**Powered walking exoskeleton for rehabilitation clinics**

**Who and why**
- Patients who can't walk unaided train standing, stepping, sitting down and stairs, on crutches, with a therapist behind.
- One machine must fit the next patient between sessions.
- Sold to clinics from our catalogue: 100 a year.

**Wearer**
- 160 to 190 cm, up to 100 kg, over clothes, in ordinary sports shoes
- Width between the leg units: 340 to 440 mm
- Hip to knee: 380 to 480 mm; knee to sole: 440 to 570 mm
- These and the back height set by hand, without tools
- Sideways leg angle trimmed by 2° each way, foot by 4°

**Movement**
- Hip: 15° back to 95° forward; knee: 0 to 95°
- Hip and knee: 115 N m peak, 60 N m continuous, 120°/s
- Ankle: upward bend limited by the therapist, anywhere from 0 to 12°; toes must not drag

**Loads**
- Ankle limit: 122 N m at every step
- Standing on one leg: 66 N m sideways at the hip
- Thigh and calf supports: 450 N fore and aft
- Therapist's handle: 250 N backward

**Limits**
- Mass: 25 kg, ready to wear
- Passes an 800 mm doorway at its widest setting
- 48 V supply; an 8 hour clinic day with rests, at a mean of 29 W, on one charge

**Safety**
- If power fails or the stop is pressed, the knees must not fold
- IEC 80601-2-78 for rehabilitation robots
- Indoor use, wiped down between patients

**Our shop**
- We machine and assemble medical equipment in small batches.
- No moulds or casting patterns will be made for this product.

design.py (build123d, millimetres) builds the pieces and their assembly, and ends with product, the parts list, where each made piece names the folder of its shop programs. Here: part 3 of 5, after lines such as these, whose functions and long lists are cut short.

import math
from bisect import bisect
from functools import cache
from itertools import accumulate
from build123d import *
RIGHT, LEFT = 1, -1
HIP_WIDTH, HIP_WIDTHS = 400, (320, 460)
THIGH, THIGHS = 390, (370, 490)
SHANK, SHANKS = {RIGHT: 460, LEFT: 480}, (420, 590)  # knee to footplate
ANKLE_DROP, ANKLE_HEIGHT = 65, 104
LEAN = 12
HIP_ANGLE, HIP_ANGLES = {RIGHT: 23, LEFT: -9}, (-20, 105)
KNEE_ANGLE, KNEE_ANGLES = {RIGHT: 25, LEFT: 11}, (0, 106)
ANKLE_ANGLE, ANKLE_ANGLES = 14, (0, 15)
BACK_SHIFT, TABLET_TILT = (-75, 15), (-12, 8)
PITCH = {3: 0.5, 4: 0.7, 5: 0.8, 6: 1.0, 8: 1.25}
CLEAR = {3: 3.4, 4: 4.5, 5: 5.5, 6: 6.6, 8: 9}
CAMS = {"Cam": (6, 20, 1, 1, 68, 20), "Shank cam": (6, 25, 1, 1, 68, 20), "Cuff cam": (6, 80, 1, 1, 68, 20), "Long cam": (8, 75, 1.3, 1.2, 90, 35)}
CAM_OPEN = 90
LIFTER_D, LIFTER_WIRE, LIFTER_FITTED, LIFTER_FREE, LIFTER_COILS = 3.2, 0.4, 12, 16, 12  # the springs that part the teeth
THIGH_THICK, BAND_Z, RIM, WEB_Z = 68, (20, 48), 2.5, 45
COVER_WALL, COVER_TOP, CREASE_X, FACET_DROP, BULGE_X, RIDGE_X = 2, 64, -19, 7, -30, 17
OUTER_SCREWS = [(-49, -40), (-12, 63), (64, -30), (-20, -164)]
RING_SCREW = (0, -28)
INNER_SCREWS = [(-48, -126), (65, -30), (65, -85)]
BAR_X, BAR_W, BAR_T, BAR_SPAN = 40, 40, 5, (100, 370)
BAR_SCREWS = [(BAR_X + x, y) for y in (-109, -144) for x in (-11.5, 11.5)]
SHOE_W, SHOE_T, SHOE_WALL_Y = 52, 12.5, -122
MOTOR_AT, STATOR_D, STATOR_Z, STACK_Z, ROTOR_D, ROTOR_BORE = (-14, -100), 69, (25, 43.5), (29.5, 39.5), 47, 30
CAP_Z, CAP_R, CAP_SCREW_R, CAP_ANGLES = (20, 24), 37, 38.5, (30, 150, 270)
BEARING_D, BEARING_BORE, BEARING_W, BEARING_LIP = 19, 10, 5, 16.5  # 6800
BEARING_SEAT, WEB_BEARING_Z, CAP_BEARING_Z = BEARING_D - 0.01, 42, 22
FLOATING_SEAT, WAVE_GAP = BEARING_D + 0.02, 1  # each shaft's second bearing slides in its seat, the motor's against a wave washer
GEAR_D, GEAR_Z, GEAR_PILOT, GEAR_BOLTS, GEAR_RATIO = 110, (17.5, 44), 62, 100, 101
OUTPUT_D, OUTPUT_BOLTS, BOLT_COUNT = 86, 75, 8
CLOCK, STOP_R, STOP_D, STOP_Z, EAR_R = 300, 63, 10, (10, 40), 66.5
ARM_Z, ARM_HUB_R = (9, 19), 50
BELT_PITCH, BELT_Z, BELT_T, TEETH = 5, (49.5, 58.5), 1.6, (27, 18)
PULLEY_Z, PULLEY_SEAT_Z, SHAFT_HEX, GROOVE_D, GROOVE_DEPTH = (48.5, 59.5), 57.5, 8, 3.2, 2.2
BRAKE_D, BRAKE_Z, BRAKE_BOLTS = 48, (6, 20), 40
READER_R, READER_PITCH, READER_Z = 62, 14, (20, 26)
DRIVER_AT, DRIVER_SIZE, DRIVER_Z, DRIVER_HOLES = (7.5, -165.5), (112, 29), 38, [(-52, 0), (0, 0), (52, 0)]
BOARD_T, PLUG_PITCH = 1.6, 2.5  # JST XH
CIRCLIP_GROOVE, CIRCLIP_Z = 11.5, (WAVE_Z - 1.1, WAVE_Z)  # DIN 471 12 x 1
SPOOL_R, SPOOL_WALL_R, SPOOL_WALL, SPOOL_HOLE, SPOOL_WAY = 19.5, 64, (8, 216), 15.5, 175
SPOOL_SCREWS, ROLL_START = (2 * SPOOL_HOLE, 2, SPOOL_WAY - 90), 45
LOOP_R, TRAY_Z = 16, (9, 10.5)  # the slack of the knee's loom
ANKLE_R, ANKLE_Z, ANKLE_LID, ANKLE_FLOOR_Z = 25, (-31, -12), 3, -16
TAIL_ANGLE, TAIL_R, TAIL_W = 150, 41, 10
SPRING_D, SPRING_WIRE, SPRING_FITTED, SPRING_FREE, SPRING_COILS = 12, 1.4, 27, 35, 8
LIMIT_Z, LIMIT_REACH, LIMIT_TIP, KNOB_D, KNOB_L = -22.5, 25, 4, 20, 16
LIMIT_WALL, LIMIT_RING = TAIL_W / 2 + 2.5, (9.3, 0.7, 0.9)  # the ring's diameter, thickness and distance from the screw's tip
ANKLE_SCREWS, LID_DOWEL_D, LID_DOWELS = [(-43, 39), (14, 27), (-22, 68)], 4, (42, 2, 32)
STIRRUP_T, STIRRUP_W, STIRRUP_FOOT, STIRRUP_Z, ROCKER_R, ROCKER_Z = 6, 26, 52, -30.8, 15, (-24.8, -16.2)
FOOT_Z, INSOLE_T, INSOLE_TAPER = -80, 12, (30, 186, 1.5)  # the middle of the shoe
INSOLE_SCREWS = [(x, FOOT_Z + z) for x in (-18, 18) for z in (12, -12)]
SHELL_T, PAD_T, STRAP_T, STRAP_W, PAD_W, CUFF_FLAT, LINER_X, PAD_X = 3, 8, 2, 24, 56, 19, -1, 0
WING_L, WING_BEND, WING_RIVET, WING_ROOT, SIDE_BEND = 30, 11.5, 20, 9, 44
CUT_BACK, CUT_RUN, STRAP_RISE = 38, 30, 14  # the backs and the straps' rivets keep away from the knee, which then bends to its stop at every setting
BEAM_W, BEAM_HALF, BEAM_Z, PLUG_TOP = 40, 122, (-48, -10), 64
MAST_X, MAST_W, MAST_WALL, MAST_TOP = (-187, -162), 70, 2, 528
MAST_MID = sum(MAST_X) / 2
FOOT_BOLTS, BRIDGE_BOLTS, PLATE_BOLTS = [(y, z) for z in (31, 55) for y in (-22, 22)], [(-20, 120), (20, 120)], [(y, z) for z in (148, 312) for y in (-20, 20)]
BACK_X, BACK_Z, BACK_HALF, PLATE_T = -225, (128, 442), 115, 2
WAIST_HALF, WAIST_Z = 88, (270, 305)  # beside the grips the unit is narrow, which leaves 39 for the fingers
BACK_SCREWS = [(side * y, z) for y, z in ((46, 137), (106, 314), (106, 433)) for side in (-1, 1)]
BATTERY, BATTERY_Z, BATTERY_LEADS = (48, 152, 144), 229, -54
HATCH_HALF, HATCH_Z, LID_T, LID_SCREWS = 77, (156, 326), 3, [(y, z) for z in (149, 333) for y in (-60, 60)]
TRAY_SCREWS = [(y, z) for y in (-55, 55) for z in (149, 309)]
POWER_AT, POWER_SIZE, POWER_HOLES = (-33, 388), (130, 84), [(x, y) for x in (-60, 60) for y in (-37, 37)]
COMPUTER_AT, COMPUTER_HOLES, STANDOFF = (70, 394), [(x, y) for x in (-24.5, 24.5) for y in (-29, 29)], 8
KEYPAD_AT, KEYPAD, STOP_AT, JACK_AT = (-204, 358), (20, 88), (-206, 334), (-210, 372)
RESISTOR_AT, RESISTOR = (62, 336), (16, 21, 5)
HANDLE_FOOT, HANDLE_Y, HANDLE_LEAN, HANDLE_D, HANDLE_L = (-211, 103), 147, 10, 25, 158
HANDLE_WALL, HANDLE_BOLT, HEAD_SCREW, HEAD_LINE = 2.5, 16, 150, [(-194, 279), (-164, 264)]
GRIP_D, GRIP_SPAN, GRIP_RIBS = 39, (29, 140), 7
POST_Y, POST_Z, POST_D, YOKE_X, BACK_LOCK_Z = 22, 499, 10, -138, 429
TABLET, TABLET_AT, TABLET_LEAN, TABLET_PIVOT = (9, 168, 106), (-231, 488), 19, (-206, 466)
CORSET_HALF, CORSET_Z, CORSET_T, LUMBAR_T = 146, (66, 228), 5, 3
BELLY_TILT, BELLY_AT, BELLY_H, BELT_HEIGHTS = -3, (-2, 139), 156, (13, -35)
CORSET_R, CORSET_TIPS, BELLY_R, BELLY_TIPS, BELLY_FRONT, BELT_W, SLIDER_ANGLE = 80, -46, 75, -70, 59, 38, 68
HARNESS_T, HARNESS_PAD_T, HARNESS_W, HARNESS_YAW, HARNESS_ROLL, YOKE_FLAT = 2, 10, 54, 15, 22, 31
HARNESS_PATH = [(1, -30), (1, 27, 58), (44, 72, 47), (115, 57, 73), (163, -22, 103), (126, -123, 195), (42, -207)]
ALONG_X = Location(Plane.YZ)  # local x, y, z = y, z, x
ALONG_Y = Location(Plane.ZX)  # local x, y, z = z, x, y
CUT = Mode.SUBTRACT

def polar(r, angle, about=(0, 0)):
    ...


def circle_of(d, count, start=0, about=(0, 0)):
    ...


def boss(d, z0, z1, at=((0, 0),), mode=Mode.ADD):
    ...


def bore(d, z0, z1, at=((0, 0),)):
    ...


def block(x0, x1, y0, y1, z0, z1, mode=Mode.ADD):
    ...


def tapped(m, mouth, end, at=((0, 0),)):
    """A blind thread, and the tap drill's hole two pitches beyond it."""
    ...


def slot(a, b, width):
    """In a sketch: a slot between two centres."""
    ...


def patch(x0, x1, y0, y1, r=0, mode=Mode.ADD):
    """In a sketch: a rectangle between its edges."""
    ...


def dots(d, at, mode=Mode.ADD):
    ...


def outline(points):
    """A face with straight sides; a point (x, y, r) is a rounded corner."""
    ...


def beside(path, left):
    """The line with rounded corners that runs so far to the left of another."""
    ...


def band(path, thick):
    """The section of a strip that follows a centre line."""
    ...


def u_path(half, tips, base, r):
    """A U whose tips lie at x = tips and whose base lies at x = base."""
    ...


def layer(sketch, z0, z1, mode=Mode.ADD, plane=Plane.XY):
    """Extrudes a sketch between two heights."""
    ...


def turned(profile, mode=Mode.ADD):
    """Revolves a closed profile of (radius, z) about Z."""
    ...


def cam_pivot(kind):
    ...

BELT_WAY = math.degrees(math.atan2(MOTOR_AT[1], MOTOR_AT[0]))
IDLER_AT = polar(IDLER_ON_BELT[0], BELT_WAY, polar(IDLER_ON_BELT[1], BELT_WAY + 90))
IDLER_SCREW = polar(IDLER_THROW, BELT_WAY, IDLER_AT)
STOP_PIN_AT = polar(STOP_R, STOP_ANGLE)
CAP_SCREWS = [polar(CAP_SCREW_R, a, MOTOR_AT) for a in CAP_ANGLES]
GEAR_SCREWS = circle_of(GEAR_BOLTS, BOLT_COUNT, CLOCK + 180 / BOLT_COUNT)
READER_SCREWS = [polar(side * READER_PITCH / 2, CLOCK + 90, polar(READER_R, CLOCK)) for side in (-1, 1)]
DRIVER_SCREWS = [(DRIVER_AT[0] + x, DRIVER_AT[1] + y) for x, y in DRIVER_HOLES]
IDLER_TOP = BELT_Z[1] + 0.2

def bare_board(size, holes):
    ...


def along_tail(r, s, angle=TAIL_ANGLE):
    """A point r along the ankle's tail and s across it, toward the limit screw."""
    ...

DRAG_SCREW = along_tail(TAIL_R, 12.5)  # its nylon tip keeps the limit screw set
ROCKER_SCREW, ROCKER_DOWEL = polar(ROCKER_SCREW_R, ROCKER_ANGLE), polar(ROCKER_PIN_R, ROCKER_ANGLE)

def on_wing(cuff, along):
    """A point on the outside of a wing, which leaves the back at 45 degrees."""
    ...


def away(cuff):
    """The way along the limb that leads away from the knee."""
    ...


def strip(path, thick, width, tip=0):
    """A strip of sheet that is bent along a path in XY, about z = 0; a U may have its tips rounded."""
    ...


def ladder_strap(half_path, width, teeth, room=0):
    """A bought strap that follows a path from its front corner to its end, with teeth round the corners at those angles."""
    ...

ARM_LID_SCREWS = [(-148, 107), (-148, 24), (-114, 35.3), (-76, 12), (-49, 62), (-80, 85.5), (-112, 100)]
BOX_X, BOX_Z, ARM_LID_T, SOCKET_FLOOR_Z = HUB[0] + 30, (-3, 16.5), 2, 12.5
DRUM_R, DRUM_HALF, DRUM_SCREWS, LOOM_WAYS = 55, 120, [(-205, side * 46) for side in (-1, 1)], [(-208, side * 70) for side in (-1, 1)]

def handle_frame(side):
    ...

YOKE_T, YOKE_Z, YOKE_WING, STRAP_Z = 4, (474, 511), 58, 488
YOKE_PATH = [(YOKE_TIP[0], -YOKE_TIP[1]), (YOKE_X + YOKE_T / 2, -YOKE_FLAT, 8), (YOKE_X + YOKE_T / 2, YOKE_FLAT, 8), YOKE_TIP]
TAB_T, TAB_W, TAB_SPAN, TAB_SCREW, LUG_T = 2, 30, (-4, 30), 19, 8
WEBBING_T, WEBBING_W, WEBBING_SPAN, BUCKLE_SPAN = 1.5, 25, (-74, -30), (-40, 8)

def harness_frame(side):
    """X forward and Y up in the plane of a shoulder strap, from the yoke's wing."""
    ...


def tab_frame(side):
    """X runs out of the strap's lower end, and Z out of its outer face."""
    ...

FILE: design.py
def button_frame(side):
    (x0, z0), (x1, z1) = HEAD_LINE
    return Pos(x0, -side * HANDLE_Y, z0) * Rot(0, math.degrees(math.atan2(x0 - x1, z0 - z1)), 0)


def handle_head(side):
    """It carries a thumb button, and the lug for the shoulder strap."""
    length = math.dist(*HEAD_LINE)
    with BuildPart() as top:
        turned([(0, -length - 12), (13, -length - 12, 11), (14, 9, 6), (0, 9)])
    with BuildPart() as p:
        with Locations(handle_frame(side)):
            boss(HANDLE_D + 6, GRIP_SPAN[1] + 0.5, HANDLE_L + 12)
        add(top.part.moved(button_frame(side)))
        with Locations(tab_frame(side)):
            block(4, 48, -12, 12, -LUG_T, 0)
            block(BUCKLE_SPAN[0], TAB_SPAN[1] + 1, -TAB_W / 2 - 2, TAB_W / 2 + 2, 0, 25, CUT)
            bore(CLEAR[5], -LUG_T, 0, [(TAB_SCREW, 0)])
            bore(14, -LUG_T - 30, -LUG_T, [(TAB_SCREW, 0)])
        with Locations(handle_frame(side)):
            bore(HANDLE_D + 0.2, GRIP_SPAN[1], HANDLE_L)
            bore(12, HANDLE_L, HANDLE_L + 16)
            with Locations(ALONG_X):
                bore(3.2, -20, 0, [(0, HEAD_SCREW)])
                bore(6.2, -20, -HANDLE_D / 2 - 2, [(0, HEAD_SCREW)])
        with Locations(button_frame(side)):
            bore(12.2, -9, 10)
    return p.part


def make_right_handle_head():
    return handle_head(RIGHT)


def make_left_handle_head():
    return handle_head(LEFT)


@cache
def make_thumb_button():
    with BuildPart() as p:
        turned([(0, -1), (6, -1), (6, 9), (7, 9), (7, 10), (4.5, 10), (4.5, 11.5, 1), (0, 11.5)])
    return p.part


@cache
def make_strap_tab():
    with BuildPart() as p:
        with BuildSketch():
            patch(*TAB_SPAN, -TAB_W / 2, TAB_W / 2, 3)
            dots(CLEAR[5], [(TAB_SCREW, 0)], CUT)
        extrude(amount=TAB_T)
    return p.part


@cache
def make_shoulder_webbing():
    """It is sewn to the strap, and turns back round the buckle's bar."""
    (x0, x1), low, high = WEBBING_SPAN, WEBBING_T / 2, 6.5
    with BuildPart() as p:
        layer(band([(x0, low), (x1, low, 2.5), (x1, high, 2.5), (x0 + 8, high)], WEBBING_T), -WEBBING_W / 2, WEBBING_W / 2, plane=Plane.XZ)
    return p.part


@cache
def make_shoulder_buckle():
    """A ladder lock for the webbing, then the side release, then the tongue that is sewn to the tab."""
    (x0, x1), half = BUCKLE_SPAN, WEBBING_W / 2 + 3.5
    with BuildSketch() as plan:
        patch(x0, TAB_SPAN[0], -half, half, 3)
        for side in (-1, 1):
            with Locations((-15, side * (half + 3))):
                Circle(7.5, mode=CUT)
    with BuildPart() as p:
        layer(plan.sketch, 0, 8)
        block(x0, WEBBING_SPAN[1] + 2, -WEBBING_W / 2 - 0.3, WEBBING_W / 2 + 0.3, 0, 8, CUT)
        with Locations(ALONG_Y):
            boss(4, -half + 1, half - 1, [(3.6, WEBBING_SPAN[1] - 3)])
        block(-20, -10, 1 - half, half - 1, 2, 6)
        block(-24.5, -24, -half, half, 7.5, 8, CUT)
        block(TAB_SPAN[0], x1, -WEBBING_W / 2, WEBBING_W / 2, TAB_T, TAB_T + 2)
    return p.part


@cache
def make_yoke_pad():
    return flat(YOKE_X + YOKE_T, HARNESS_PAD_T, POST_Y - 6, YOKE_Z[0] - 12, YOKE_Z[1] + 4, 10)


@cache
def make_shoulder_plate():
    with BuildPart() as p:
        layer(band(YOKE_PATH, YOKE_T), *YOKE_Z)
        with Locations(ALONG_X):
            bore(CLEAR[5], YOKE_X - 1, YOKE_X + YOKE_T + 1, [(side * POST_Y, POST_Z) for side in (-1, 1)])
        for side in (RIGHT, LEFT):
            with Locations(harness_frame(side) * ALONG_X):
                bore(4.1, -YOKE_T - 1, 1)
    return p.part


# ---------------------------------------------------------------- Back unit
CAP_SCREW_Z = MAST_TOP - 5
POST_WAYS = [[(side * POST_Y, POST_Z + BACK_SHIFT[0] + 0.2), (side * POST_Y, POST_Z + BACK_SHIFT[1] - 0.2)] for side in (-1, 1)]  # y, z
LOCK_WAY = [(BACK_LOCK_Z + BACK_SHIFT[0] + 0.2, MAST_MID), (BACK_LOCK_Z + BACK_SHIFT[1] - 0.2, MAST_MID)]  # z, x
MAST_CAP_SCREWS = [(CAP_SCREW_Z, MAST_MID + x) for x in (-6, 6)] + [(CAP_SCREW_Z - 14, MAST_MID - 6)]
CAP_LEG_Y, CAP_LEG_Z = 28.5, CAP_SCREW_Z - 18


@cache
def make_mast():
    """Box tube 70 x 25 x 2."""
    with BuildSketch() as posts:
        for a, b in POST_WAYS:
            slot(a, b, POST_D + 0.4)
    with BuildSketch() as lock:
        slot(*LOCK_WAY, 6.4)
    with BuildPart() as p:
        block(*MAST_X, -MAST_W / 2, MAST_W / 2, BEAM_Z[1], MAST_TOP)
        block(MAST_X[0] + MAST_WALL, MAST_X[1] - MAST_WALL, MAST_WALL - MAST_W / 2, MAST_W / 2 - MAST_WALL, BEAM_Z[1], MAST_TOP, CUT)
        layer(posts.sketch, MAST_MID, MAST_X[1], CUT, Plane.YZ)
        layer(lock.sketch, -MAST_W, 0, CUT, Plane.ZX)
        with Locations(ALONG_X):
            bore(CLEAR[6], MAST_MID, MAST_X[1], FOOT_BOLTS)
            bore(CLEAR[5], *MAST_X, BRIDGE_BOLTS + PLATE_BOLTS)
            bore(10, MAST_MID, MAST_X[1], PLATE_BOLTS[2:])  # the upper screws' heads pass the front wall
        with Locations(ALONG_Y):
            bore(3.2, -MAST_W, MAST_W, MAST_CAP_SCREWS)
    return p.part


@cache
def make_mast_core():
    """It stands on the crossmember's plug, and keeps the handles' bolts from crushing the mast.."""
    half, (low, high) = MAST_W / 2 - MAST_WALL - 0.2, (BRIDGE_BOLTS[0][1], PLATE_BOLTS[0][1])
    with BuildSketch() as plan:
        patch(-half, half, PLUG_TOP, high + 7, 2)
        patch(4 - half, half - 4, PLUG_TOP + 4, low - 8, 6.5, CUT)
        patch(-12, 12, low + 6, high + 2, 6.5, CUT)
        dots(CLEAR[5], BRIDGE_BOLTS + PLATE_BOLTS[:2], CUT)
    with BuildPart() as p:
        layer(plan.sketch, MAST_X[0] + MAST_WALL + 0.05, MAST_X[1] - MAST_WALL - 0.05, plane=Plane.YZ)
    return p.part


@cache
def make_mast_cap():
    with BuildPart() as p:
        block(*MAST_X, -MAST_W / 2, MAST_W / 2, MAST_TOP, MAST_TOP + 5)
        fillet(p.edges().group_by(Axis.Z)[-1], 3)
        block(MAST_X[0] + MAST_WALL + 0.15, MAST_X[1] - MAST_WALL - 0.15, MAST_WALL - MAST_W / 2, MAST_W / 2 - MAST_WALL, MAST_TOP - 8.5, MAST_TOP)
        block(MAST_X[0] + MAST_WALL + 0.15, MAST_MID, MAST_WALL - MAST_W / 2, MAST_W / 2 - MAST_WALL, CAP_LEG_Z, MAST_TOP)
        block(*MAST_X, -CAP_LEG_Y, CAP_LEG_Y, CAP_LEG_Z, MAST_TOP, CUT)
        with Locations(ALONG_Y):
            bore(2.3, -MAST_W, MAST_W, MAST_CAP_SCREWS)
    return p.part


@cache
def make_shoulder_slide():
    """It runs inside the mast.."""
    x0, x1, half = MAST_X[0] + MAST_WALL + 0.2, MAST_X[1] - MAST_WALL - 0.2, MAST_W / 2 - MAST_WALL
    with BuildSketch() as plan:
        patch(-half, half - 0.4, BACK_LOCK_Z - 10, POST_Z + 5.3, 2)
        patch(-half + 8, half - 8, BACK_LOCK_Z + 8, POST_Z - 17, 6.5, CUT)
        for side in (-1, 1):
            patch(side * (CAP_LEG_Y - 0.5), side * MAST_W, CAP_LEG_Z - BACK_SHIFT[1] - 7, MAST_TOP + 20, 6.5, CUT)
    with BuildPart() as p:
        layer(plan.sketch, x0, x1, plane=Plane.YZ)
        with Locations(ALONG_X):
            bore(5, x0, x1, [(side * POST_Y, POST_Z) for side in (-1, 1)])
        with Locations(ALONG_Y):
            tapped(6, -half, 22 - half, [(BACK_LOCK_Z, MAST_MID)])
    return p.part


def flat(x0, thick, half, z0, z1, r, holes=()):
    """A plate across the trunk, with holes (diameter, centres)."""
    with BuildSketch() as s:
        patch(-half, half, z0, z1, r)
        for d, at in holes:
            dots(d, at, CUT)
    with BuildPart() as p:
        layer(s.sketch, x0, x0 + thick, plane=Plane.YZ)
    return p.part


BOARD_POSTS = [(POWER_AT[0] + y, POWER_AT[1] + z) for y, z in POWER_HOLES] + [(COMPUTER_AT[0] + y, COMPUTER_AT[1] + z) for y, z in COMPUTER_HOLES]
PLATE_X = MAST_X[0] - PLATE_T
BOARD_X = MAST_X[0] - STANDOFF


def back_outline(inset=0):
    """Across the trunk: narrow between the grips, and wide above them."""
    side = [(WAIST_HALF, BACK_Z[0], 12), (WAIST_HALF, WAIST_Z[0], 12), (BACK_HALF, WAIST_Z[1], 12), (BACK_HALF, BACK_Z[1], 12)]
    path = [(0, BACK_Z[0]), *side, (0, BACK_Z[1])]
    half = beside(path, inset)[1:-1]
    return outline(half + [(-y, z, r) for y, z, r in half[::-1]])


@cache
def make_back_plate():
    with BuildSketch() as s:
        add(back_outline())
        dots(CLEAR[5], PLATE_BOLTS, CUT)
        dots(3.2, BACK_SCREWS + TRAY_SCREWS + [RESISTOR_AT], CUT)
        dots(4.2, BOARD_POSTS, CUT)
    with BuildPart() as p:
        layer(s.sketch, PLATE_X, MAST_X[0], plane=Plane.YZ)
    return p.part


def tilted(x, z, angle):
    """A point of the tablet's cradle that comes to (x, z) from its pivot when it has tilted by that angle."""
    return polar(math.hypot(x, z), math.degrees(math.atan2(z, x)) + angle, TABLET_PIVOT)


EAR_Y, LIP_W = (12, 20), 20


@cache
def make_back_cover():
    z0, z1 = BACK_Z
    px, pz = TABLET_PIVOT
    with BuildPart() as p:
        for inset, mode in ((0, Mode.ADD), (2.5, CUT)):
            with BuildPart(mode=mode) as shell:
                layer(back_outline(inset), BACK_X + inset, PLATE_X, plane=Plane.YZ)
                fillet(shell.edges().group_by(Axis.X)[0], 7 - inset)
        for side in (-1, 1):
            layer(outline([(px - 12, z1 - 1), (px + 14, z1 - 1), (px + 10, pz + 10, 8), (px - 9, pz + 10, 8)]), side * EAR_Y[0], side * EAR_Y[1], plane=Plane.XZ)
        with Locations(ALONG_X):
            boss(9, BACK_X + 2, PLATE_X, BACK_SCREWS)
            bore(2.3, PLATE_X - 10, PLATE_X, BACK_SCREWS)
            block(-HATCH_HALF, HATCH_HALF, *HATCH_Z, BACK_X, BACK_X + 3, CUT)
            boss(8, BACK_X + 2, BACK_X + 8, LID_SCREWS)
            bore(4, BACK_X, BACK_X + 6.5, LID_SCREWS)
        for y in (*range(-109, -91, 5), *range(94, 112, 5)):
            block(BACK_X + 9, PLATE_X - 6, y - 1, y + 1, WAIST_Z[0], WAIST_Z[1], CUT)  # vents that face down, out of the way of drips
        with Locations(ALONG_Y):
            bore(CLEAR[5], -30, 30, [(pz, px)])
            bore(16.2, 100, 120, [STOP_AT[::-1]])
            bore(8.2, 100, 120, [JACK_AT[::-1]])
            block(KEYPAD_AT[1] - KEYPAD[1] / 2 - 0.3, KEYPAD_AT[1] + KEYPAD[1] / 2 + 0.3, KEYPAD_AT[0] - KEYPAD[0] / 2 - 0.3, KEYPAD_AT[0] + KEYPAD[0] / 2 + 0.3, -BACK_HALF, 0.8 - BACK_HALF, CUT)
            bore(6, -120, -100, [KEYPAD_AT[::-1]])
        for x, y in LOOM_WAYS:
            block(x - 8, PLATE_X, y - 8, y + 8, z0, z0 + 3, CUT)
    return p.part


@cache
def make_battery_lid():
    """Its hood holds the battery in its tray; with the lid off, the battery is unplugged and drawn out."""
    back, wide, high = PLATE_X - BATTERY[0], BATTERY[1] / 2 + 0.3, BATTERY[2] / 2 + 0.3
    (z0, z1), half = (z + way * 8 for z, way in zip((LID_SCREWS[0][1], LID_SCREWS[-1][1]), (-1, 1))), HATCH_HALF + 3
    with BuildPart() as p:
        add(flat(BACK_X - LID_T, LID_T, half, z0, z1, 8))
        chamfer(p.edges().group_by(Axis.X)[0], 1.5)
        add(flat(back - LID_T, BACK_X - back + LID_T, wide + 2, BATTERY_Z - high - 2, BATTERY_Z + high + 2, 3))
        chamfer(p.edges().group_by(Axis.X)[0], 1.5)
        block(back, BACK_X, -wide, wide, BATTERY_Z - high, BATTERY_Z + high, CUT)
        with Locations(ALONG_X):
            bore(CLEAR[3], BACK_X - LID_T, BACK_X, LID_SCREWS)
    return p.part


@cache
def make_brake_resistor():
    """TO-247, about its screw; the leads leave along +X."""
    wide, long, thick = RESISTOR
    with BuildPart() as p:
        block(-6, long - 6, -wide / 2, wide / 2, 0, thick)
        for y in (-5, 5):
            block(long - 6, long, y - 0.6, y + 0.6, 2.2, 3)
        bore(3.5, 0, thick)
    return p.part


@cache
def make_keypad():
    """A film keypad with two fields: the mode keys, and the power key with its charge display. Y is up."""
    with BuildSketch() as fields:
        patch(-6, 6, 6, 32, 2)
        patch(-7, 7, -38, -2, 2)
    with BuildPart() as p:
        with BuildSketch():
            RectangleRounded(*KEYPAD, 3)
        extrude(amount=0.8)
        layer(fields.sketch, 0.8, 1.2)
        boss(7, 1.2, 1.8, [(0, 25), (0, 13), (0, -31)])
        block(-3, 3, -23, -6, 0.9, 1.2, CUT)
    return p.part


@cache
def make_stop_button():
    with BuildPart() as p:
        turned([(0, -28), (7.5, -28), (7.5, -12), (8, -12), (8, 0), (10.5, 0), (10.5, 4), (6, 4), (6, 9), (14.5, 9), (14.5, 18, 6), (0, 19)])
    return p.part


@cache
def make_thin_nut(m, flats, high):
    with BuildPart() as p:
        with BuildSketch():
            RegularPolygon(flats / 2, 6, major_radius=False)
            Circle(m / 2, mode=CUT)
        extrude(amount=high)
    return p.part


@cache
def make_charge_socket():
    with BuildPart() as p:
        turned([(0, -13), (3.25, -13), (3.25, -8), (4, -8), (4, 0), (5, 0), (5, 2), (2.9, 2), (2.9, -7), (0, -7)])
    return p.part


@cache
def make_battery():
    with BuildPart() as p:
        Box(*BATTERY)
        fillet(p.edges().filter_by(Axis.Z), 4)
    return p.part


@cache
def make_battery_tray():
    """A frame that is open to the hatch.."""
    deep, half, high = PLATE_X - BACK_X - 6, BATTERY[1] / 2 + 0.3, BATTERY[2] / 2 + 0.3
    with BuildPart() as p:
        block(PLATE_X - deep, PLATE_X, -half - 2, half + 2, BATTERY_Z - high - 2, BATTERY_Z + high + 2)
        for y, z in TRAY_SCREWS:
            block(PLATE_X - 10, PLATE_X, y - 6, y + 6, z + math.copysign(5, z - BATTERY_Z), BATTERY_Z)
        block(PLATE_X - deep, PLATE_X, -half, half, BATTERY_Z - high, BATTERY_Z + high, CUT)
        block(PLATE_X - deep, PLATE_X - 12, BATTERY_LEADS - 8, BATTERY_LEADS + 8, BATTERY_Z, BATTERY_Z + high + 2, CUT)
        with Locations(ALONG_X):
            bore(2.3, PLATE_X - 10, PLATE_X, TRAY_SCREWS)
    return p.part


@cache
def make_power_board():
    return bare_board(POWER_SIZE, POWER_HOLES)


@cache
def make_computer():
    with BuildPart() as p:
        add(bare_board((56, 85), COMPUTER_HOLES))
        block(-15, 15, -16, 14, BOARD_T, 5)
        for x in range(-14, 15, 4):
            block(x - 0.6, x + 0.6, -16, 14, 5, 13)
        block(-18, 18, -42, -35, BOARD_T, 9)
        block(21, 27, -20, 20, BOARD_T, 9)
    return p.part


TABLET_FRAME = Pos(TABLET_AT[0], 0, TABLET_AT[1]) * Rot(0, TABLET_LEAN, 0)


@cache
def make_tablet():
    thick, wide, high = TABLET
    with BuildPart() as p:
        add(flat(-thick / 2, thick, wide / 2, -high / 2, high / 2, 7))
        block(-thick / 2, 0.3 - thick / 2, 9 - wide / 2, wide / 2 - 9, 8 - high / 2, high / 2 - 8, CUT)
    return p.part


@cache
def make_tablet_cradle():
    thick, wide, high = TABLET
    px, pz = TABLET_PIVOT
    drop = BACK_Z[1] - pz
    back = lambda z: tuple((TABLET_FRAME * Pos(thick / 2 + 1, 0, z)).position)[::2]
    with BuildPart() as p:
        add(flat(-thick / 2, thick + 2.5, wide / 2 + 2, -high / 2 - 2, high / 2 + 2, 9).moved(TABLET_FRAME))
        layer(outline([back(-34), tilted(-10, drop, TABLET_TILT[0]), (px, pz + drop + 2), tilted(10, drop, TABLET_TILT[1]), (px + 10, pz + 22), (px + 1, pz + 28, 3), back(34)]), -EAR_Y[0], EAR_Y[0], plane=Plane.XZ)
        add(flat(-thick, 1.5 * thick, wide / 2 + 0.2, -high / 2 - 0.2, high / 2 + 0.2, 7).moved(TABLET_FRAME), mode=CUT)
        # Two sprung lips, ramped at 30 degrees both ways, hold the tablet; a thumb pushes it out from behind
        lip = [(0.35, 2), (0.35, 0.2), (-0.85, -0.5), (-1.1, -0.5), (-2.7, 0.4), (-2.7, 2)]
        for way in (-1, 1):
            layer(outline([(x - thick / 2, way * (high / 2 + z)) for x, z in lip]), -LIP_W / 2, LIP_W / 2, plane=Plane(TABLET_FRAME * Location(Plane.XZ)))
        with Locations(TABLET_FRAME):
            for way in (-1, 1):
                for side in (-1, 1):
                    block(-thick, thick / 2 + 2.5, side * LIP_W / 2, side * (LIP_W / 2 + 1), way * (high / 2 - 10), way * high, CUT)
            block(-thick, thick / 2, wide / 2, wide, -8, 8, CUT)  # for the charging plug
            with Locations(ALONG_X):
                bore(24, 0, thick, [(side * 48, 0) for side in (-1, 1)])
        with Locations(ALONG_Y):
            bore(CLEAR[5] - 0.2, -30, 30, [(pz, px)])
    return p.part


# ---------------------------------------------------------------- Corset
CORSET_X = MAST_X[1] + LUMBAR_T
CORSET_BOLTS, WASHER_T, BELLY_GAP = [(y, z) for z in (125, 205) for y in (-58, 58)], 1.2, 6
BELLY_HALF = CORSET_HALF - CORSET_T
BELLY_FRAME = Pos(BELLY_AT[0], 0, BELLY_AT[1]) * Rot(0, BELLY_TILT, 0)
BINDING_T, BINDING_W, SEAT_Z, BACK_PAD_Z, SPACER_T = 1.5, 14, (-20, 22), (84, 270), 25


def corset_path(depth, tips=CORSET_TIPS):
    return u_path(CORSET_HALF - depth, tips, CORSET_X + depth, CORSET_R - depth)


def belly_path(depth, tips=BELLY_TIPS):
    return u_path(BELLY_HALF - depth, tips, BELLY_FRONT - depth, BELLY_R - depth)


def half_of(path):
    """The belly band opens at the front: this is its right half, and the left is the same, turned over."""
    return [*path[:2], (path[1][0], -BELLY_GAP / 2)]


STRIPS = {  # path, thickness, width
    "corset": (corset_path(CORSET_T / 2), CORSET_T, CORSET_Z[1] - CORSET_Z[0]),
    "seat belt": (corset_path(CORSET_T / 2, -58), CORSET_T, SEAT_Z[1] - SEAT_Z[0], 15),
    "belly band": (half_of(belly_path(CORSET_T / 2)), CORSET_T, BELLY_H),
    "belly pad": (belly_path(CORSET_T + PAD_T / 2, BELLY_TIPS + 6), PAD_T, BELLY_H - 4, 20),
    "shoulder strap": (HARNESS_PATH, HARNESS_T, HARNESS_W),
    "shoulder pad": (beside([*HARNESS_PATH[:-1], (66, -183)], -(HARNESS_T + HARNESS_PAD_T) / 2), HARNESS_PAD_T, HARNESS_W - 2),
    "belly binding": (half_of(belly_path(-BINDING_T / 2, -36)), BINDING_T, BINDING_W),
}


@cache
def make_lumbar_plate():
    holes = [(CLEAR[6], FOOT_BOLTS), (CLEAR[5], BRIDGE_BOLTS + PLATE_BOLTS[:2] + CORSET_BOLTS), (9, BACK_SCREWS[:2]), (44, [(-26, 192), (26, 192), (0, 88)])]
    return flat(MAST_X[1], LUMBAR_T, 66, BEAM_Z[0] + 2, CORSET_Z[1] + 6, 14, holes)


@cache
def make_corset():
    top = (CORSET_Z[1] - CORSET_Z[0]) / 2
    with BuildPart() as p:
        add(strip(*STRIPS["corset"]))
        layer(outline([(CORSET_TIPS - 32, top), (CORSET_TIPS, top - 14), (CORSET_TIPS, top)]), -200, 200, CUT, Plane.XZ)
        with Locations(ALONG_X):
            bore(12, CORSET_X, CORSET_X + CORSET_T, [(y, z - sum(CORSET_Z) / 2) for y, z in BRIDGE_BOLTS + PLATE_BOLTS[:2]])
            bore(CLEAR[5], CORSET_X, CORSET_X + CORSET_T, [(y, z - sum(CORSET_Z) / 2) for y, z in CORSET_BOLTS])
    return p.part


@cache
def make_seat_belt():
    return strip(*STRIPS["seat belt"])


@cache
def make_belly_band():
    return strip(*STRIPS["belly band"])


@cache
def make_shoulder_strap():
    with BuildPart() as p:
        add(strip(*STRIPS["shoulder strap"]))
        with Locations(ALONG_X):
            bore(4.1, 0, HARNESS_T)
    return p.part


@cache
def make_shoulder_pad():
    return strip(*STRIPS["shoulder pad"])


@cache
def make_belly_pad():
    return strip(*STRIPS["belly pad"])


@cache
def make_belly_binding():
    return strip(*STRIPS["belly binding"])


@cache
def make_back_pad():
    """One of the four slices that are laminated to the lumbar bolster."""
    x, (z0, z1) = CORSET_X + CORSET_T, BACK_PAD_Z
    with BuildPart() as p:
        layer(outline([(x, z0), (x + 35, z0, 25), (x + 71, z0 + 90, 90), (x + 71, z1, 19), (x + 31, z1, 19), (x + 31, z1 - 28, 4), (x, z1 - 28, 4)]), 0, SPACER_T, plane=Plane.XZ)
    return p.part


@cache
def make_sacrum_pad():
    return flat(CORSET_X, SPACER_T, 54, BEAM_Z[0] + 1, SEAT_Z[0] - 0.5, 10)


@cache
def make_spine_pad():
    return flat(MAST_X[1], 6, 14, 326, 482, 10)


@cache
def make_corset_stay():
    with BuildPart() as p:
        with BuildSketch():
            RectangleRounded(16, BELLY_H - BINDING_W - 2, 3)
        extrude(amount=BINDING_T)
    return p.part


@cache
def make_belly_strap():
    """Its ends hold on the corset by hook-and-loop tape, and are let out by up to 130 each."""
    tip, turn = CORSET_TIPS - BELLY_AT[0], 55
    back = CORSET_X + CORSET_R - BELLY_AT[0] - 3 - CORSET_R * math.tan(math.radians(turn / 2))
    path = [(BELLY_FRONT, BELLY_HALF, BELLY_R), (tip + 26, BELLY_HALF, 10), (tip + 12, CORSET_HALF, 10), (back, CORSET_HALF, CORSET_R), polar(47, 180 + turn, (back, CORSET_HALF))]
    return ladder_strap(path, BELT_W, range(6, 42, 5))


@cache
def make_binding_tab():
    with BuildPart() as p:
        with BuildSketch():
            RectangleRounded(18, BINDING_W, 2)
        extrude(amount=BINDING_T)
    return p.part


@cache
def make_strap_slider():
    with BuildPart() as p:
        with BuildSketch():
            RectangleRounded(36, BELT_W + 8, 4)
            with Locations((-8, 0), (8, 0)):
                RectangleRounded(10, BELT_W - 2, 2, mode=CUT)
        extrude(amount=4)
    return p.part


# ---------------------------------------------------------------- Where the pieces go, and in what order
class Frame:
    """A link's coordinates. On the left leg (hand -1) its z is mirrored."""

    def __init__(self, location, hand=1):
        self.location, self.hand = location, hand

    def moved(self, x=0, y=0, z=0, turn=0):
        return Frame(self.location * Pos(x, y, self.hand * z) * Rot(0, 0, turn), self.hand)

    def upside_down(self):
        return Frame(self.location * Rot(180, 0, 0), -self.hand)

    def at(self, x=0, y=0, z=0, up=(0, 0, 1), toward=None):
        """The place of a piece whose Z points up and whose X points toward."""
        toward = toward or ((0, 1, 0) if up[0] else (1, 0, 0))
        return self.location * Location(Plane(*[(a, b, self.hand * c) for a, b, c in ((x, y, z), toward, up)]))

    def all_at(self, points, z, up=(0, 0, 1)):
        return [self.at(x, y, z, up) for x, y in points]

    def point(self, x=0, y=0, z=0):
        return list((self.location * Pos(x, y, self.hand * z)).position)

    def way(self, x, y, z):
        return list(Vector(self.point(x, y, z)) - self.location.position)


OUT, IN, UP, DOWN, FORWARD, BACK = (0, 0, 1), (0, 0, -1), (0, 1, 0), (0, -1, 0), (1, 0, 0), (-1, 0, 0)
SIDES = {RIGHT: "right", LEFT: "left"}
TRUNK = Frame(Pos(0, 0, ANKLE_HEIGHT + (SHANK[RIGHT] - ANKLE_DROP) * math.cos(math.radians(ANKLE_ANGLE)) + THIGH * math.cos(math.radians(HIP_ANGLE[RIGHT] - LEAN))) * Rot(0, LEAN, 0))
PELVIS = {s: Frame(TRUNK.location * Pos(0, -s * HIP_WIDTH / 2, 0) * Rot(90, 0, 0), s) for s in SIDES}
HIP = {s: PELVIS[s].moved(turn=HIP_ANGLE[s]) for s in SIDES}
KNEE = {s: HIP[s].moved(y=-THIGH) for s in SIDES}
SHIN = {s: KNEE[s].moved(turn=-KNEE_ANGLE[s]) for s in SIDES}
ANKLE = {s: SHIN[s].moved(y=ANKLE_DROP - SHANK[s]) for s in SIDES}
FOOT = {s: ANKLE[s].moved(turn=ANKLE_ANGLE) for s in SIDES}

COPIES, JOINS, JOINTS, STOPS, COUPLES, DRIVES, SPRINGS, SLINGS, TOOLS = {}, [], [], [], [], [], [], [], []


def put(piece, link, *places):
    """Adds copies of a piece to a link, and gives their names."""
    row = COPIES.setdefault(piece, [])
    row += [(link, place) for place in places]
    return [f"{piece}-{k + 1}" for k in range(len(row) - len(places), len(row))]


def copies(piece, part):
    return [place * part for _, place in COPIES[piece]]


def step(names, way=None, travel=80):
    return {"put": names, **({"from": way, "travel": travel} if way else {})}


def fit(piece, link, places, travel=60):
    """The step that puts screws, or the like, in along their own axis."""
    return step(put(piece, link, *places), Frame(places[0]).way(*OUT), travel)


def group(name, steps, way=None, travel=80):
    """What is built aside, and then goes in as one."""
    return [{"group": name, "steps": steps}, step(["@" + name], way, travel)]


def join(how, first, others):
    JOINS.extend([a, b, how] for a in first for b in others)


def joint(name, kind, on, moves, at, axis, limits=None, stops=None, **more):
    JOINTS.append({"name": name, "type": kind, "on": on, "moves": moves, "at": at, "axis": axis, **({"range": list(limits)} if limits else {}), **more})
    STOPS.extend({"joint": name, "at": end, "between": pair} for end, pair in zip(limits or (), stops or ()))


def raised(s):
    """A leg is set to its wearer with its foot off the floor."""
    return {f"{SIDES[s]} hip": 70 - HIP_ANGLE[s]}


def cam_lever(link, place, kind="Cam", lever=None):
    """A clamp that holds by friction."""
    stud, handle, f = put(f"{kind} stud", link, place), put(f"{kind} handle", lever or link, place), Frame(place)
    if lever:
        joint(lever, "hinge", link, lever, f.point(z=cam_pivot(kind)), f.way(*DOWN), (0, CAM_OPEN), [stud + handle] * 2, holds_by=handle + stud)
    return stud[0], step(stud + handle, f.way(*OUT), 100)


def length_lock(name, link, places, kind, nut, rack):
    """Cam levers that draw a toothed nut into a rack. Opened, they let its springs lift it clear, and the length can be set."""
    lock, stroke = f"{name} lock", CAMS[kind][3]
    studs, steps, levers, cams = [], [], [], []
    for k, place in enumerate(places):
        lever = f"{name} lever" + f" {k + 1}" * (len(places) > 1)
        stud, washer, handle = put(f"{kind} stud", lock, place), put(f"{kind} washer", link, place), put(f"{kind} handle", lever, place)
        f = Frame(place)
        levers.append((lever, f, stud + handle))
        studs, cams = studs + stud, cams + [handle + washer]
        steps.append(step(stud + washer + handle, f.way(*OUT), 100))
    opened = {lever: CAM_OPEN for lever, *_ in levers}
    joint(lock, "slide", link, lock, f.point(), f.way(*IN), (0, stroke), [nut + rack, cams[0]], holds_by=cams[0], after=opened)
    for (lever, f, ends), cam in zip(levers, cams):
        joint(lever, "hinge", lock, lever, f.point(z=cam_pivot(kind)), f.way(*DOWN), (0, CAM_OPEN), [ends] * 2, holds_by=cam)
    return studs, steps, {**opened, lock: stroke}


def lock_spring(name, link, f, at, z):
    """It stands in a hole of the link, and presses on the lock's nut at z."""
    spring = put("Lock spring", link, f.at(*at, z))
    SPRINGS.append({"copy": spring[0], "from": [link, f.point(*at, z + LIFTER_FITTED)], "to": [f"{name} lock", f.point(*at, z)]})
    return step(spring, f.way(*IN), 20)


def bearing(place, outer_link, seat_name, inner_link, shaft):
    """Without a seat's name, its outer ring floats."""
    outer, inner = put("Bearing outer ring", outer_link, place), put("Bearing inner ring", inner_link, place)
    join("press", outer, seat_name)
    join("press", inner, shaft)
    return outer + inner

# Screws in metal go in with medium threadlocker, which also seals the ring screw's hole into the gear's grease.
# The 6800 bearings are of the sealed kind, and the arms sit on the gears with flange sealant.
# The input shaft's shim is picked at assembly, to leave 0.05 to 0.15 of end float.
# The joint's encoder ring slides onto the degreased output, and is bonded with retaining compound; a nest sets its height until that has cured.
def drive(name, f, link, arm_frame, arm_link, arm_piece, arm_place, knee):
    """Half a thigh with its drive and its output arm."""
    rotor_link, input_link = f"{name} rotor", f"{name} input"
    inward, outward = f.way(*IN), f.way(*OUT)
    motor, gear = f.moved(*MOTOR_AT), f.moved(turn=CLOCK)
    housing = put("Housing" if f.hand > 0 else "Mirrored housing", link, f.location)
    arm = put(arm_piece, arm_link, arm_place)
    shaft, spindle = put("Input shaft", input_link, f.at()), put("Motor shaft", rotor_link, motor.at())
    case, wave = put("Gear case", link, gear.at()), put("Wave generator", input_link, f.at())
    output, seal = put("Gear output", arm_link, arm_frame.at()), put("Gear seal", link, f.at(z=26))
    stator, rotor, cap = put("Stator", link, motor.at()), put("Rotor", rotor_link, motor.at(z=STACK_Z[0])), put("Motor cap", link, motor.at(toward=(*polar(1, 0 if f.hand > 0 else 60), 0)))
    code, sensor = put("Motor encoder ring", rotor_link, motor.at(z=STACK_Z[0] - 2)), put("Motor encoder head", link, motor.at(z=CAP_Z[1]))
    ring, reader = put("Joint encoder ring", arm_link, f.at(z=READER_Z[0])), put("Joint encoder head", link, gear.at())
    pin, clip = put("Stop pin", link, f.at(*STOP_PIN_AT, STOP_Z[0])), put("Circlip", input_link, f.at(z=CIRCLIP_Z[0]))
    large, small = put("Gear pulley", input_link, f.at()), put("Motor pulley", rotor_link, motor.at())
    belt = put("Belt", link, f.moved(z=sum(BELT_Z) / 2, turn=BELT_WAY).location)
    join("snap", clip, shaft), join("press", pin, housing)
    join("glue", stator, housing), join("glue", rotor + code, spindle), join("glue", sensor, cap), join("glue", ring, output)
    steps = [
        step(housing), step(pin, inward),
        step(bearing(f.at(z=WEB_BEARING_Z), link, housing, input_link, shaft), inward),
        step(bearing(motor.at(z=WEB_BEARING_Z), link, housing, rotor_link, spindle), inward),
        step(shaft, inward),
        *group(f"{name} gear", [step(case + output + wave + seal), step(put("Gear O ring", link, f.at(z=GEAR_Z[1] - 0.6)), outward), step(ring, inward)], inward),
        step(clip, inward),
        fit("Sunk screw M4x12", link, f.all_at(GEAR_SCREWS, BAND_Z[1])),
        step(reader, inward),
        fit("Sunk screw M3x12", link, f.all_at(READER_SCREWS, READER_Z[0], IN)),
        *group(f"{name} motor", [step(spindle), step(stator + rotor, inward), step(code, inward)], inward),
        *group(f"{name} motor cap", [
            step(cap), fit("Wave washer", link, [motor.at(z=CAP_BEARING_Z - WAVE_GAP)]), step(bearing(motor.at(z=CAP_BEARING_Z), link, [], rotor_link, spindle), outward), step(sensor, outward)], inward),
        fit("Sunk screw M3x10", link, f.all_at(CAP_SCREWS, CAP_Z[0], IN)),
    ]
    if knee:
        steps += [
            step(put("Brake", link, COPIES["Motor cap"][-1][1]) + put("Brake disc", rotor_link, motor.at()), inward),
            fit("Cap screw M3x16", link, f.all_at(circle_of(BRAKE_BOLTS, 3, CAP_ANGLES[0], MOTOR_AT), BRAKE_Z[0] + 1.4, IN)),
        ]
    else:
        steps += [
            step(put("Loom tray", link, motor.at(toward=(f.hand, 0, 0))), inward),
            fit("Sunk screw M3x14", link, f.all_at(circle_of(BRAKE_BOLTS, 3, CAP_ANGLES[0], MOTOR_AT), TRAY_Z[0], IN)),
        ]
    steps += [step(large, outward), step(belt, outward), step(small, outward)]
    for at, turning in ((f, input_link), (motor, rotor_link)):
        steps += [fit("Pulley washer", turning, [at.at(z=PULLEY_SEAT_Z)]), fit("Button screw M4x8", turning, [at.at(z=PULLEY_SEAT_Z + 1)])]
    steps += [
        step(put("Idler stud", link, f.moved(*IDLER_AT, turn=BELT_WAY).at()) + put("Idler roller", link, f.at(*IDLER_AT, BELT_Z[0])), outward),
        fit("Button screw M5x20", link, [f.at(*IDLER_SCREW, IDLER_TOP)]),
        step(put("Motor board", link, f.at(*DRIVER_AT, DRIVER_Z, IN)), inward),
        fit("Button screw M3x6", link, f.all_at(DRIVER_SCREWS, DRIVER_Z - BOARD_T, IN)),
        *group(f"{name} arm", [
            step(arm), fit("Bearing shim", arm_link, [f.at(z=GEAR_Z[0] - BEARING_W - WAVE_GAP)]), step(bearing(f.at(z=GEAR_Z[0] - BEARING_W), arm_link, [], input_link, shaft), outward)], inward),
        fit("Sunk screw M5x16", arm_link, arm_frame.all_at(circle_of(OUTPUT_BOLTS, BOLT_COUNT), ARM_Z[0], IN)),
    ]
    if not knee:
        lid = put("Arm lid", arm_link, arm_frame.moved(z=BOX_Z[0] - ARM_LID_T / 2).location)
        join("glue", lid, arm)
        steps += [
            step(put("Cable spool", arm_link, arm_frame.moved(turn=SPOOL_WAY).at()), inward),
            fit("Sunk screw M3x12", arm_link, arm_frame.all_at(circle_of(*SPOOL_SCREWS), COVER_WALL + 0.3, IN)),
            step(lid, inward), fit("Button screw M3x8", arm_link, arm_frame.all_at(ARM_LID_SCREWS, BOX_Z[0] - ARM_LID_T, IN)),
        ]
    bars = []
    for face, way, z in ((BAND_Z[1], OUT, 1), (BAND_Z[0], IN, -1)):
        across = (z * f.hand, 0, 0)
        steps.append(fit("Guide shoe", link, [f.at(BAR_X, 0, face, way, across)]))
        if knee:
            steps.append(fit("Slide bar", link, [f.at(BAR_X, 0, face + z * SHOE_T, way, (-across[0], 0, 0))]))
            steps.append(fit("Sunk screw M5x30", link, f.all_at(BAR_SCREWS, face + z * (SHOE_T + BAR_T), way)))
            bars += steps[-2]["put"]
        else:
            steps.append(fit("Sunk screw M5x25", link, f.all_at(BAR_SCREWS, face + z * SHOE_T, way)))
    axis = Frame(f.location).way(*OUT)  # flexion turns the thigh about it at the hip, and the shank at the knee
    joint(f"{name} input", "hinge", link, input_link, f.point(z=WEB_Z), axis)
    joint(f"{name} rotor", "hinge", link, rotor_link, motor.point(z=WEB_Z), axis)
    COUPLES.append({"follows": f"{name} input", "drive": name, "ratio": GEAR_RATIO if knee else -GEAR_RATIO, "between": wave + output, "unit": True})
    COUPLES.append({"follows": f"{name} rotor", "drive": f"{name} input", "between": small + large, "belt": belt[0]})
    # 0.66 N m x 151.5 x 70% is 70 N m, and the gear is rated 67; 1.1 N m at 10.5 A gives 115; 3,500 rpm gives 139 deg/s.
    DRIVES.append({"joint": name, "by": stator + rotor, "rated": 67, "peak": 115, "speed": 139, "brake": knee})
    return steps, arm, bars


def covers(name, f, link):
    return [
        step(put(f"{name.capitalize()} cover", link, f.location), f.way(*OUT)),
        fit("Ring washer", link, [f.at(*RING_SCREW, BAND_Z[1] + 18)]),
        fit("Button screw M3x25", link, [f.at(*RING_SCREW, BAND_Z[1] + 19)]),
        fit("Button screw M3x12", link, f.all_at(OUTER_SCREWS[:1], BAND_Z[1] + 6)),
        fit("Button screw M3x20", link, f.all_at(OUTER_SCREWS[1:], BAND_Z[1] + 14)),
        step(put(f"{name.capitalize()} inner cover", link, f.location), f.way(*IN)),
        fit("Button screw M3x16", link, f.all_at(INNER_SCREWS, BAND_Z[0] - 9, IN)),
    ]


def cuff(kind, sizes, f, link):
    """A shell with its liner, and two padded ratchet straps."""
    c = Frame(f.at(*sizes["at"], UP))
    front = "Shin" if kind == "Calf" else kind
    shell, liner = put(f"{kind} shell", link, c.at()), put(f"{kind} liner", link, c.at())
    join("glue", liner, shell)  # by hook-and-loop tape
    steps = [step(shell, c.way(*FORWARD)), fit("Button screw M5x12", link, [c.at(sizes["rear"] + SHELL_T, y, z, FORWARD) for y, z in sizes["screws"]], 40)]
    for z in (sizes["straps"] / 2, -sizes["straps"] / 2):
        strap, pad = put(f"{front} strap", link, c.at(z=z)), put(f"{front} pad", link, c.at(z=z))
        buckle = put(f"{front} buckle", link, c.at(sizes["front"] + STRAP_T, 0, z))
        join("glue", pad, strap)  # it is fast to one half of the strap only
        steps += group(f"{link} strap {len(steps)}", [step(strap + buckle), step(pad, c.way(*OUT), 60)], c.way(0, 0, math.copysign(1, z)), 60)
        x, y = polar(STRAP_T, 135, on_wing(sizes, WING_RIVET))
        steps += [fit("Rivet 4x5", link, [c.at(x, side * y, z + away(sizes) * STRAP_RISE, (-1, side, 0), OUT)], 15) for side in (-1, 1)]
    return shell, [*steps, step(liner, c.way(0, 0, away(sizes)), 130)]


def foot(s):
    """The ankle, with the footplate and shoe."""
    side, a, f = SIDES[s], ANKLE[s], FOOT[s]
    link, foot_link, knob_link = f"{side} ankle", f"{side} foot", f"{side} ankle knob"
    inward = a.way(*IN)
    housing, stirrup = put(f"{side.capitalize()} ankle housing", link, a.location), put(f"{side.capitalize()} stirrup", foot_link, f.location)
    rocker = put("Rocker", foot_link, f.moved(z=sum(ROCKER_Z) / 2).location)
    bush, pin = put("Ankle bush", foot_link, f.at(z=STIRRUP_Z)), put("Ankle pin", link, a.at(z=ANKLE_Z[0] - ANKLE_LID))
    screwing = (*polar(1, TAIL_ANGLE + 90), 0)
    knob = put("Limit screw", knob_link, a.at(*along_tail(TAIL_R, TAIL_W / 2), LIMIT_Z, screwing, OUT))
    ring = put("Limit ring", knob_link, a.at(*along_tail(TAIL_R, TAIL_W / 2 + LIMIT_RING[2]), LIMIT_Z, screwing, OUT))
    ends = [(*along_tail(TAIL_R, -TAIL_W / 2 - more), LIMIT_Z) for more in (SPRING_FITTED, 0)]
    spring = put("Toe spring", link, a.at(*ends[0], screwing, OUT))
    sole = f.at(0, 0, FOOT_Z, UP)
    plate = put("Insole plate", foot_link, sole * Pos(0, 0, -ANKLE_DROP - INSOLE_T))
    shoe = put("Shoe upper", foot_link, sole) + put("Shoe sole", foot_link, sole)
    dowel, drag = put("Rocker dowel", foot_link, f.at(*ROCKER_DOWEL, STIRRUP_Z + 0.3)), put("Drag screw", link, a.at(*DRAG_SCREW, LIMIT_Z + 4 + 6))
    lid_dowels = put("Lid dowel", link, *a.all_at(circle_of(*LID_DOWELS), ANKLE_Z[0] - ANKLE_LID))
    join("press", bush + dowel, rocker), join("press", pin + lid_dowels, housing), join("snap", ring, knob)
    SPRINGS.append({"copy": spring[0], "from": [link, a.point(*ends[0])], "to": [foot_link, a.point(*ends[1])]})
    turns = lambda angle: round((TAIL_R * math.tan(math.radians(ANKLE_ANGLE - angle)) * (0.93 if angle < ANKLE_ANGLE else 1.05)) / PITCH[8] * 360)
    limits = [angle - ANKLE_ANGLE for angle in ANKLE_ANGLES]
    joint(link, "hinge", link, foot_link, a.point(z=LIMIT_Z), Frame(a.location).way(*OUT), limits, [stirrup + housing, rocker + knob],
          after={**raised(s), f"{side} ankle limit": turns(ANKLE_ANGLES[1])})
    joint(f"{side} ankle limit", "screw", link, knob_link, a.point(*ends[1]), [-v for v in a.way(*screwing)], [turns(angle) for angle in ANKLE_ANGLES[::-1]],
          pitch=PITCH[8], holds_by=drag + knob, after={**raised(s), link: limits[0]})
    steps = [
        step(housing), step(pin + lid_dowels, inward),
        *group(f"{side} footplate", [
            step(stirrup), step(rocker, a.way(*OUT)), step(bush + dowel, a.way(*OUT)), fit("Sunk screw M5x14", foot_link, [f.at(*ROCKER_SCREW, STIRRUP_Z, IN)]),
            step(plate, inward), fit("Sunk screw M4x16", foot_link, [f.at(x, -ANKLE_DROP, z, UP) for x, z in INSOLE_SCREWS])], inward),
        step(spring, inward, 25), step(knob, a.way(*screwing), 25), step(ring, inward, 25), step(drag, a.way(*OUT), 20),
        step(put("Ankle lid", link, a.moved(z=ANKLE_Z[0] - ANKLE_LID / 2).location), inward),
        fit("Bright screw M3x10", link, a.all_at(ANKLE_SCREWS, ANKLE_Z[0] - ANKLE_LID, IN)),
    ]
    return housing, steps, step(shoe, f.way(*FORWARD), 260)
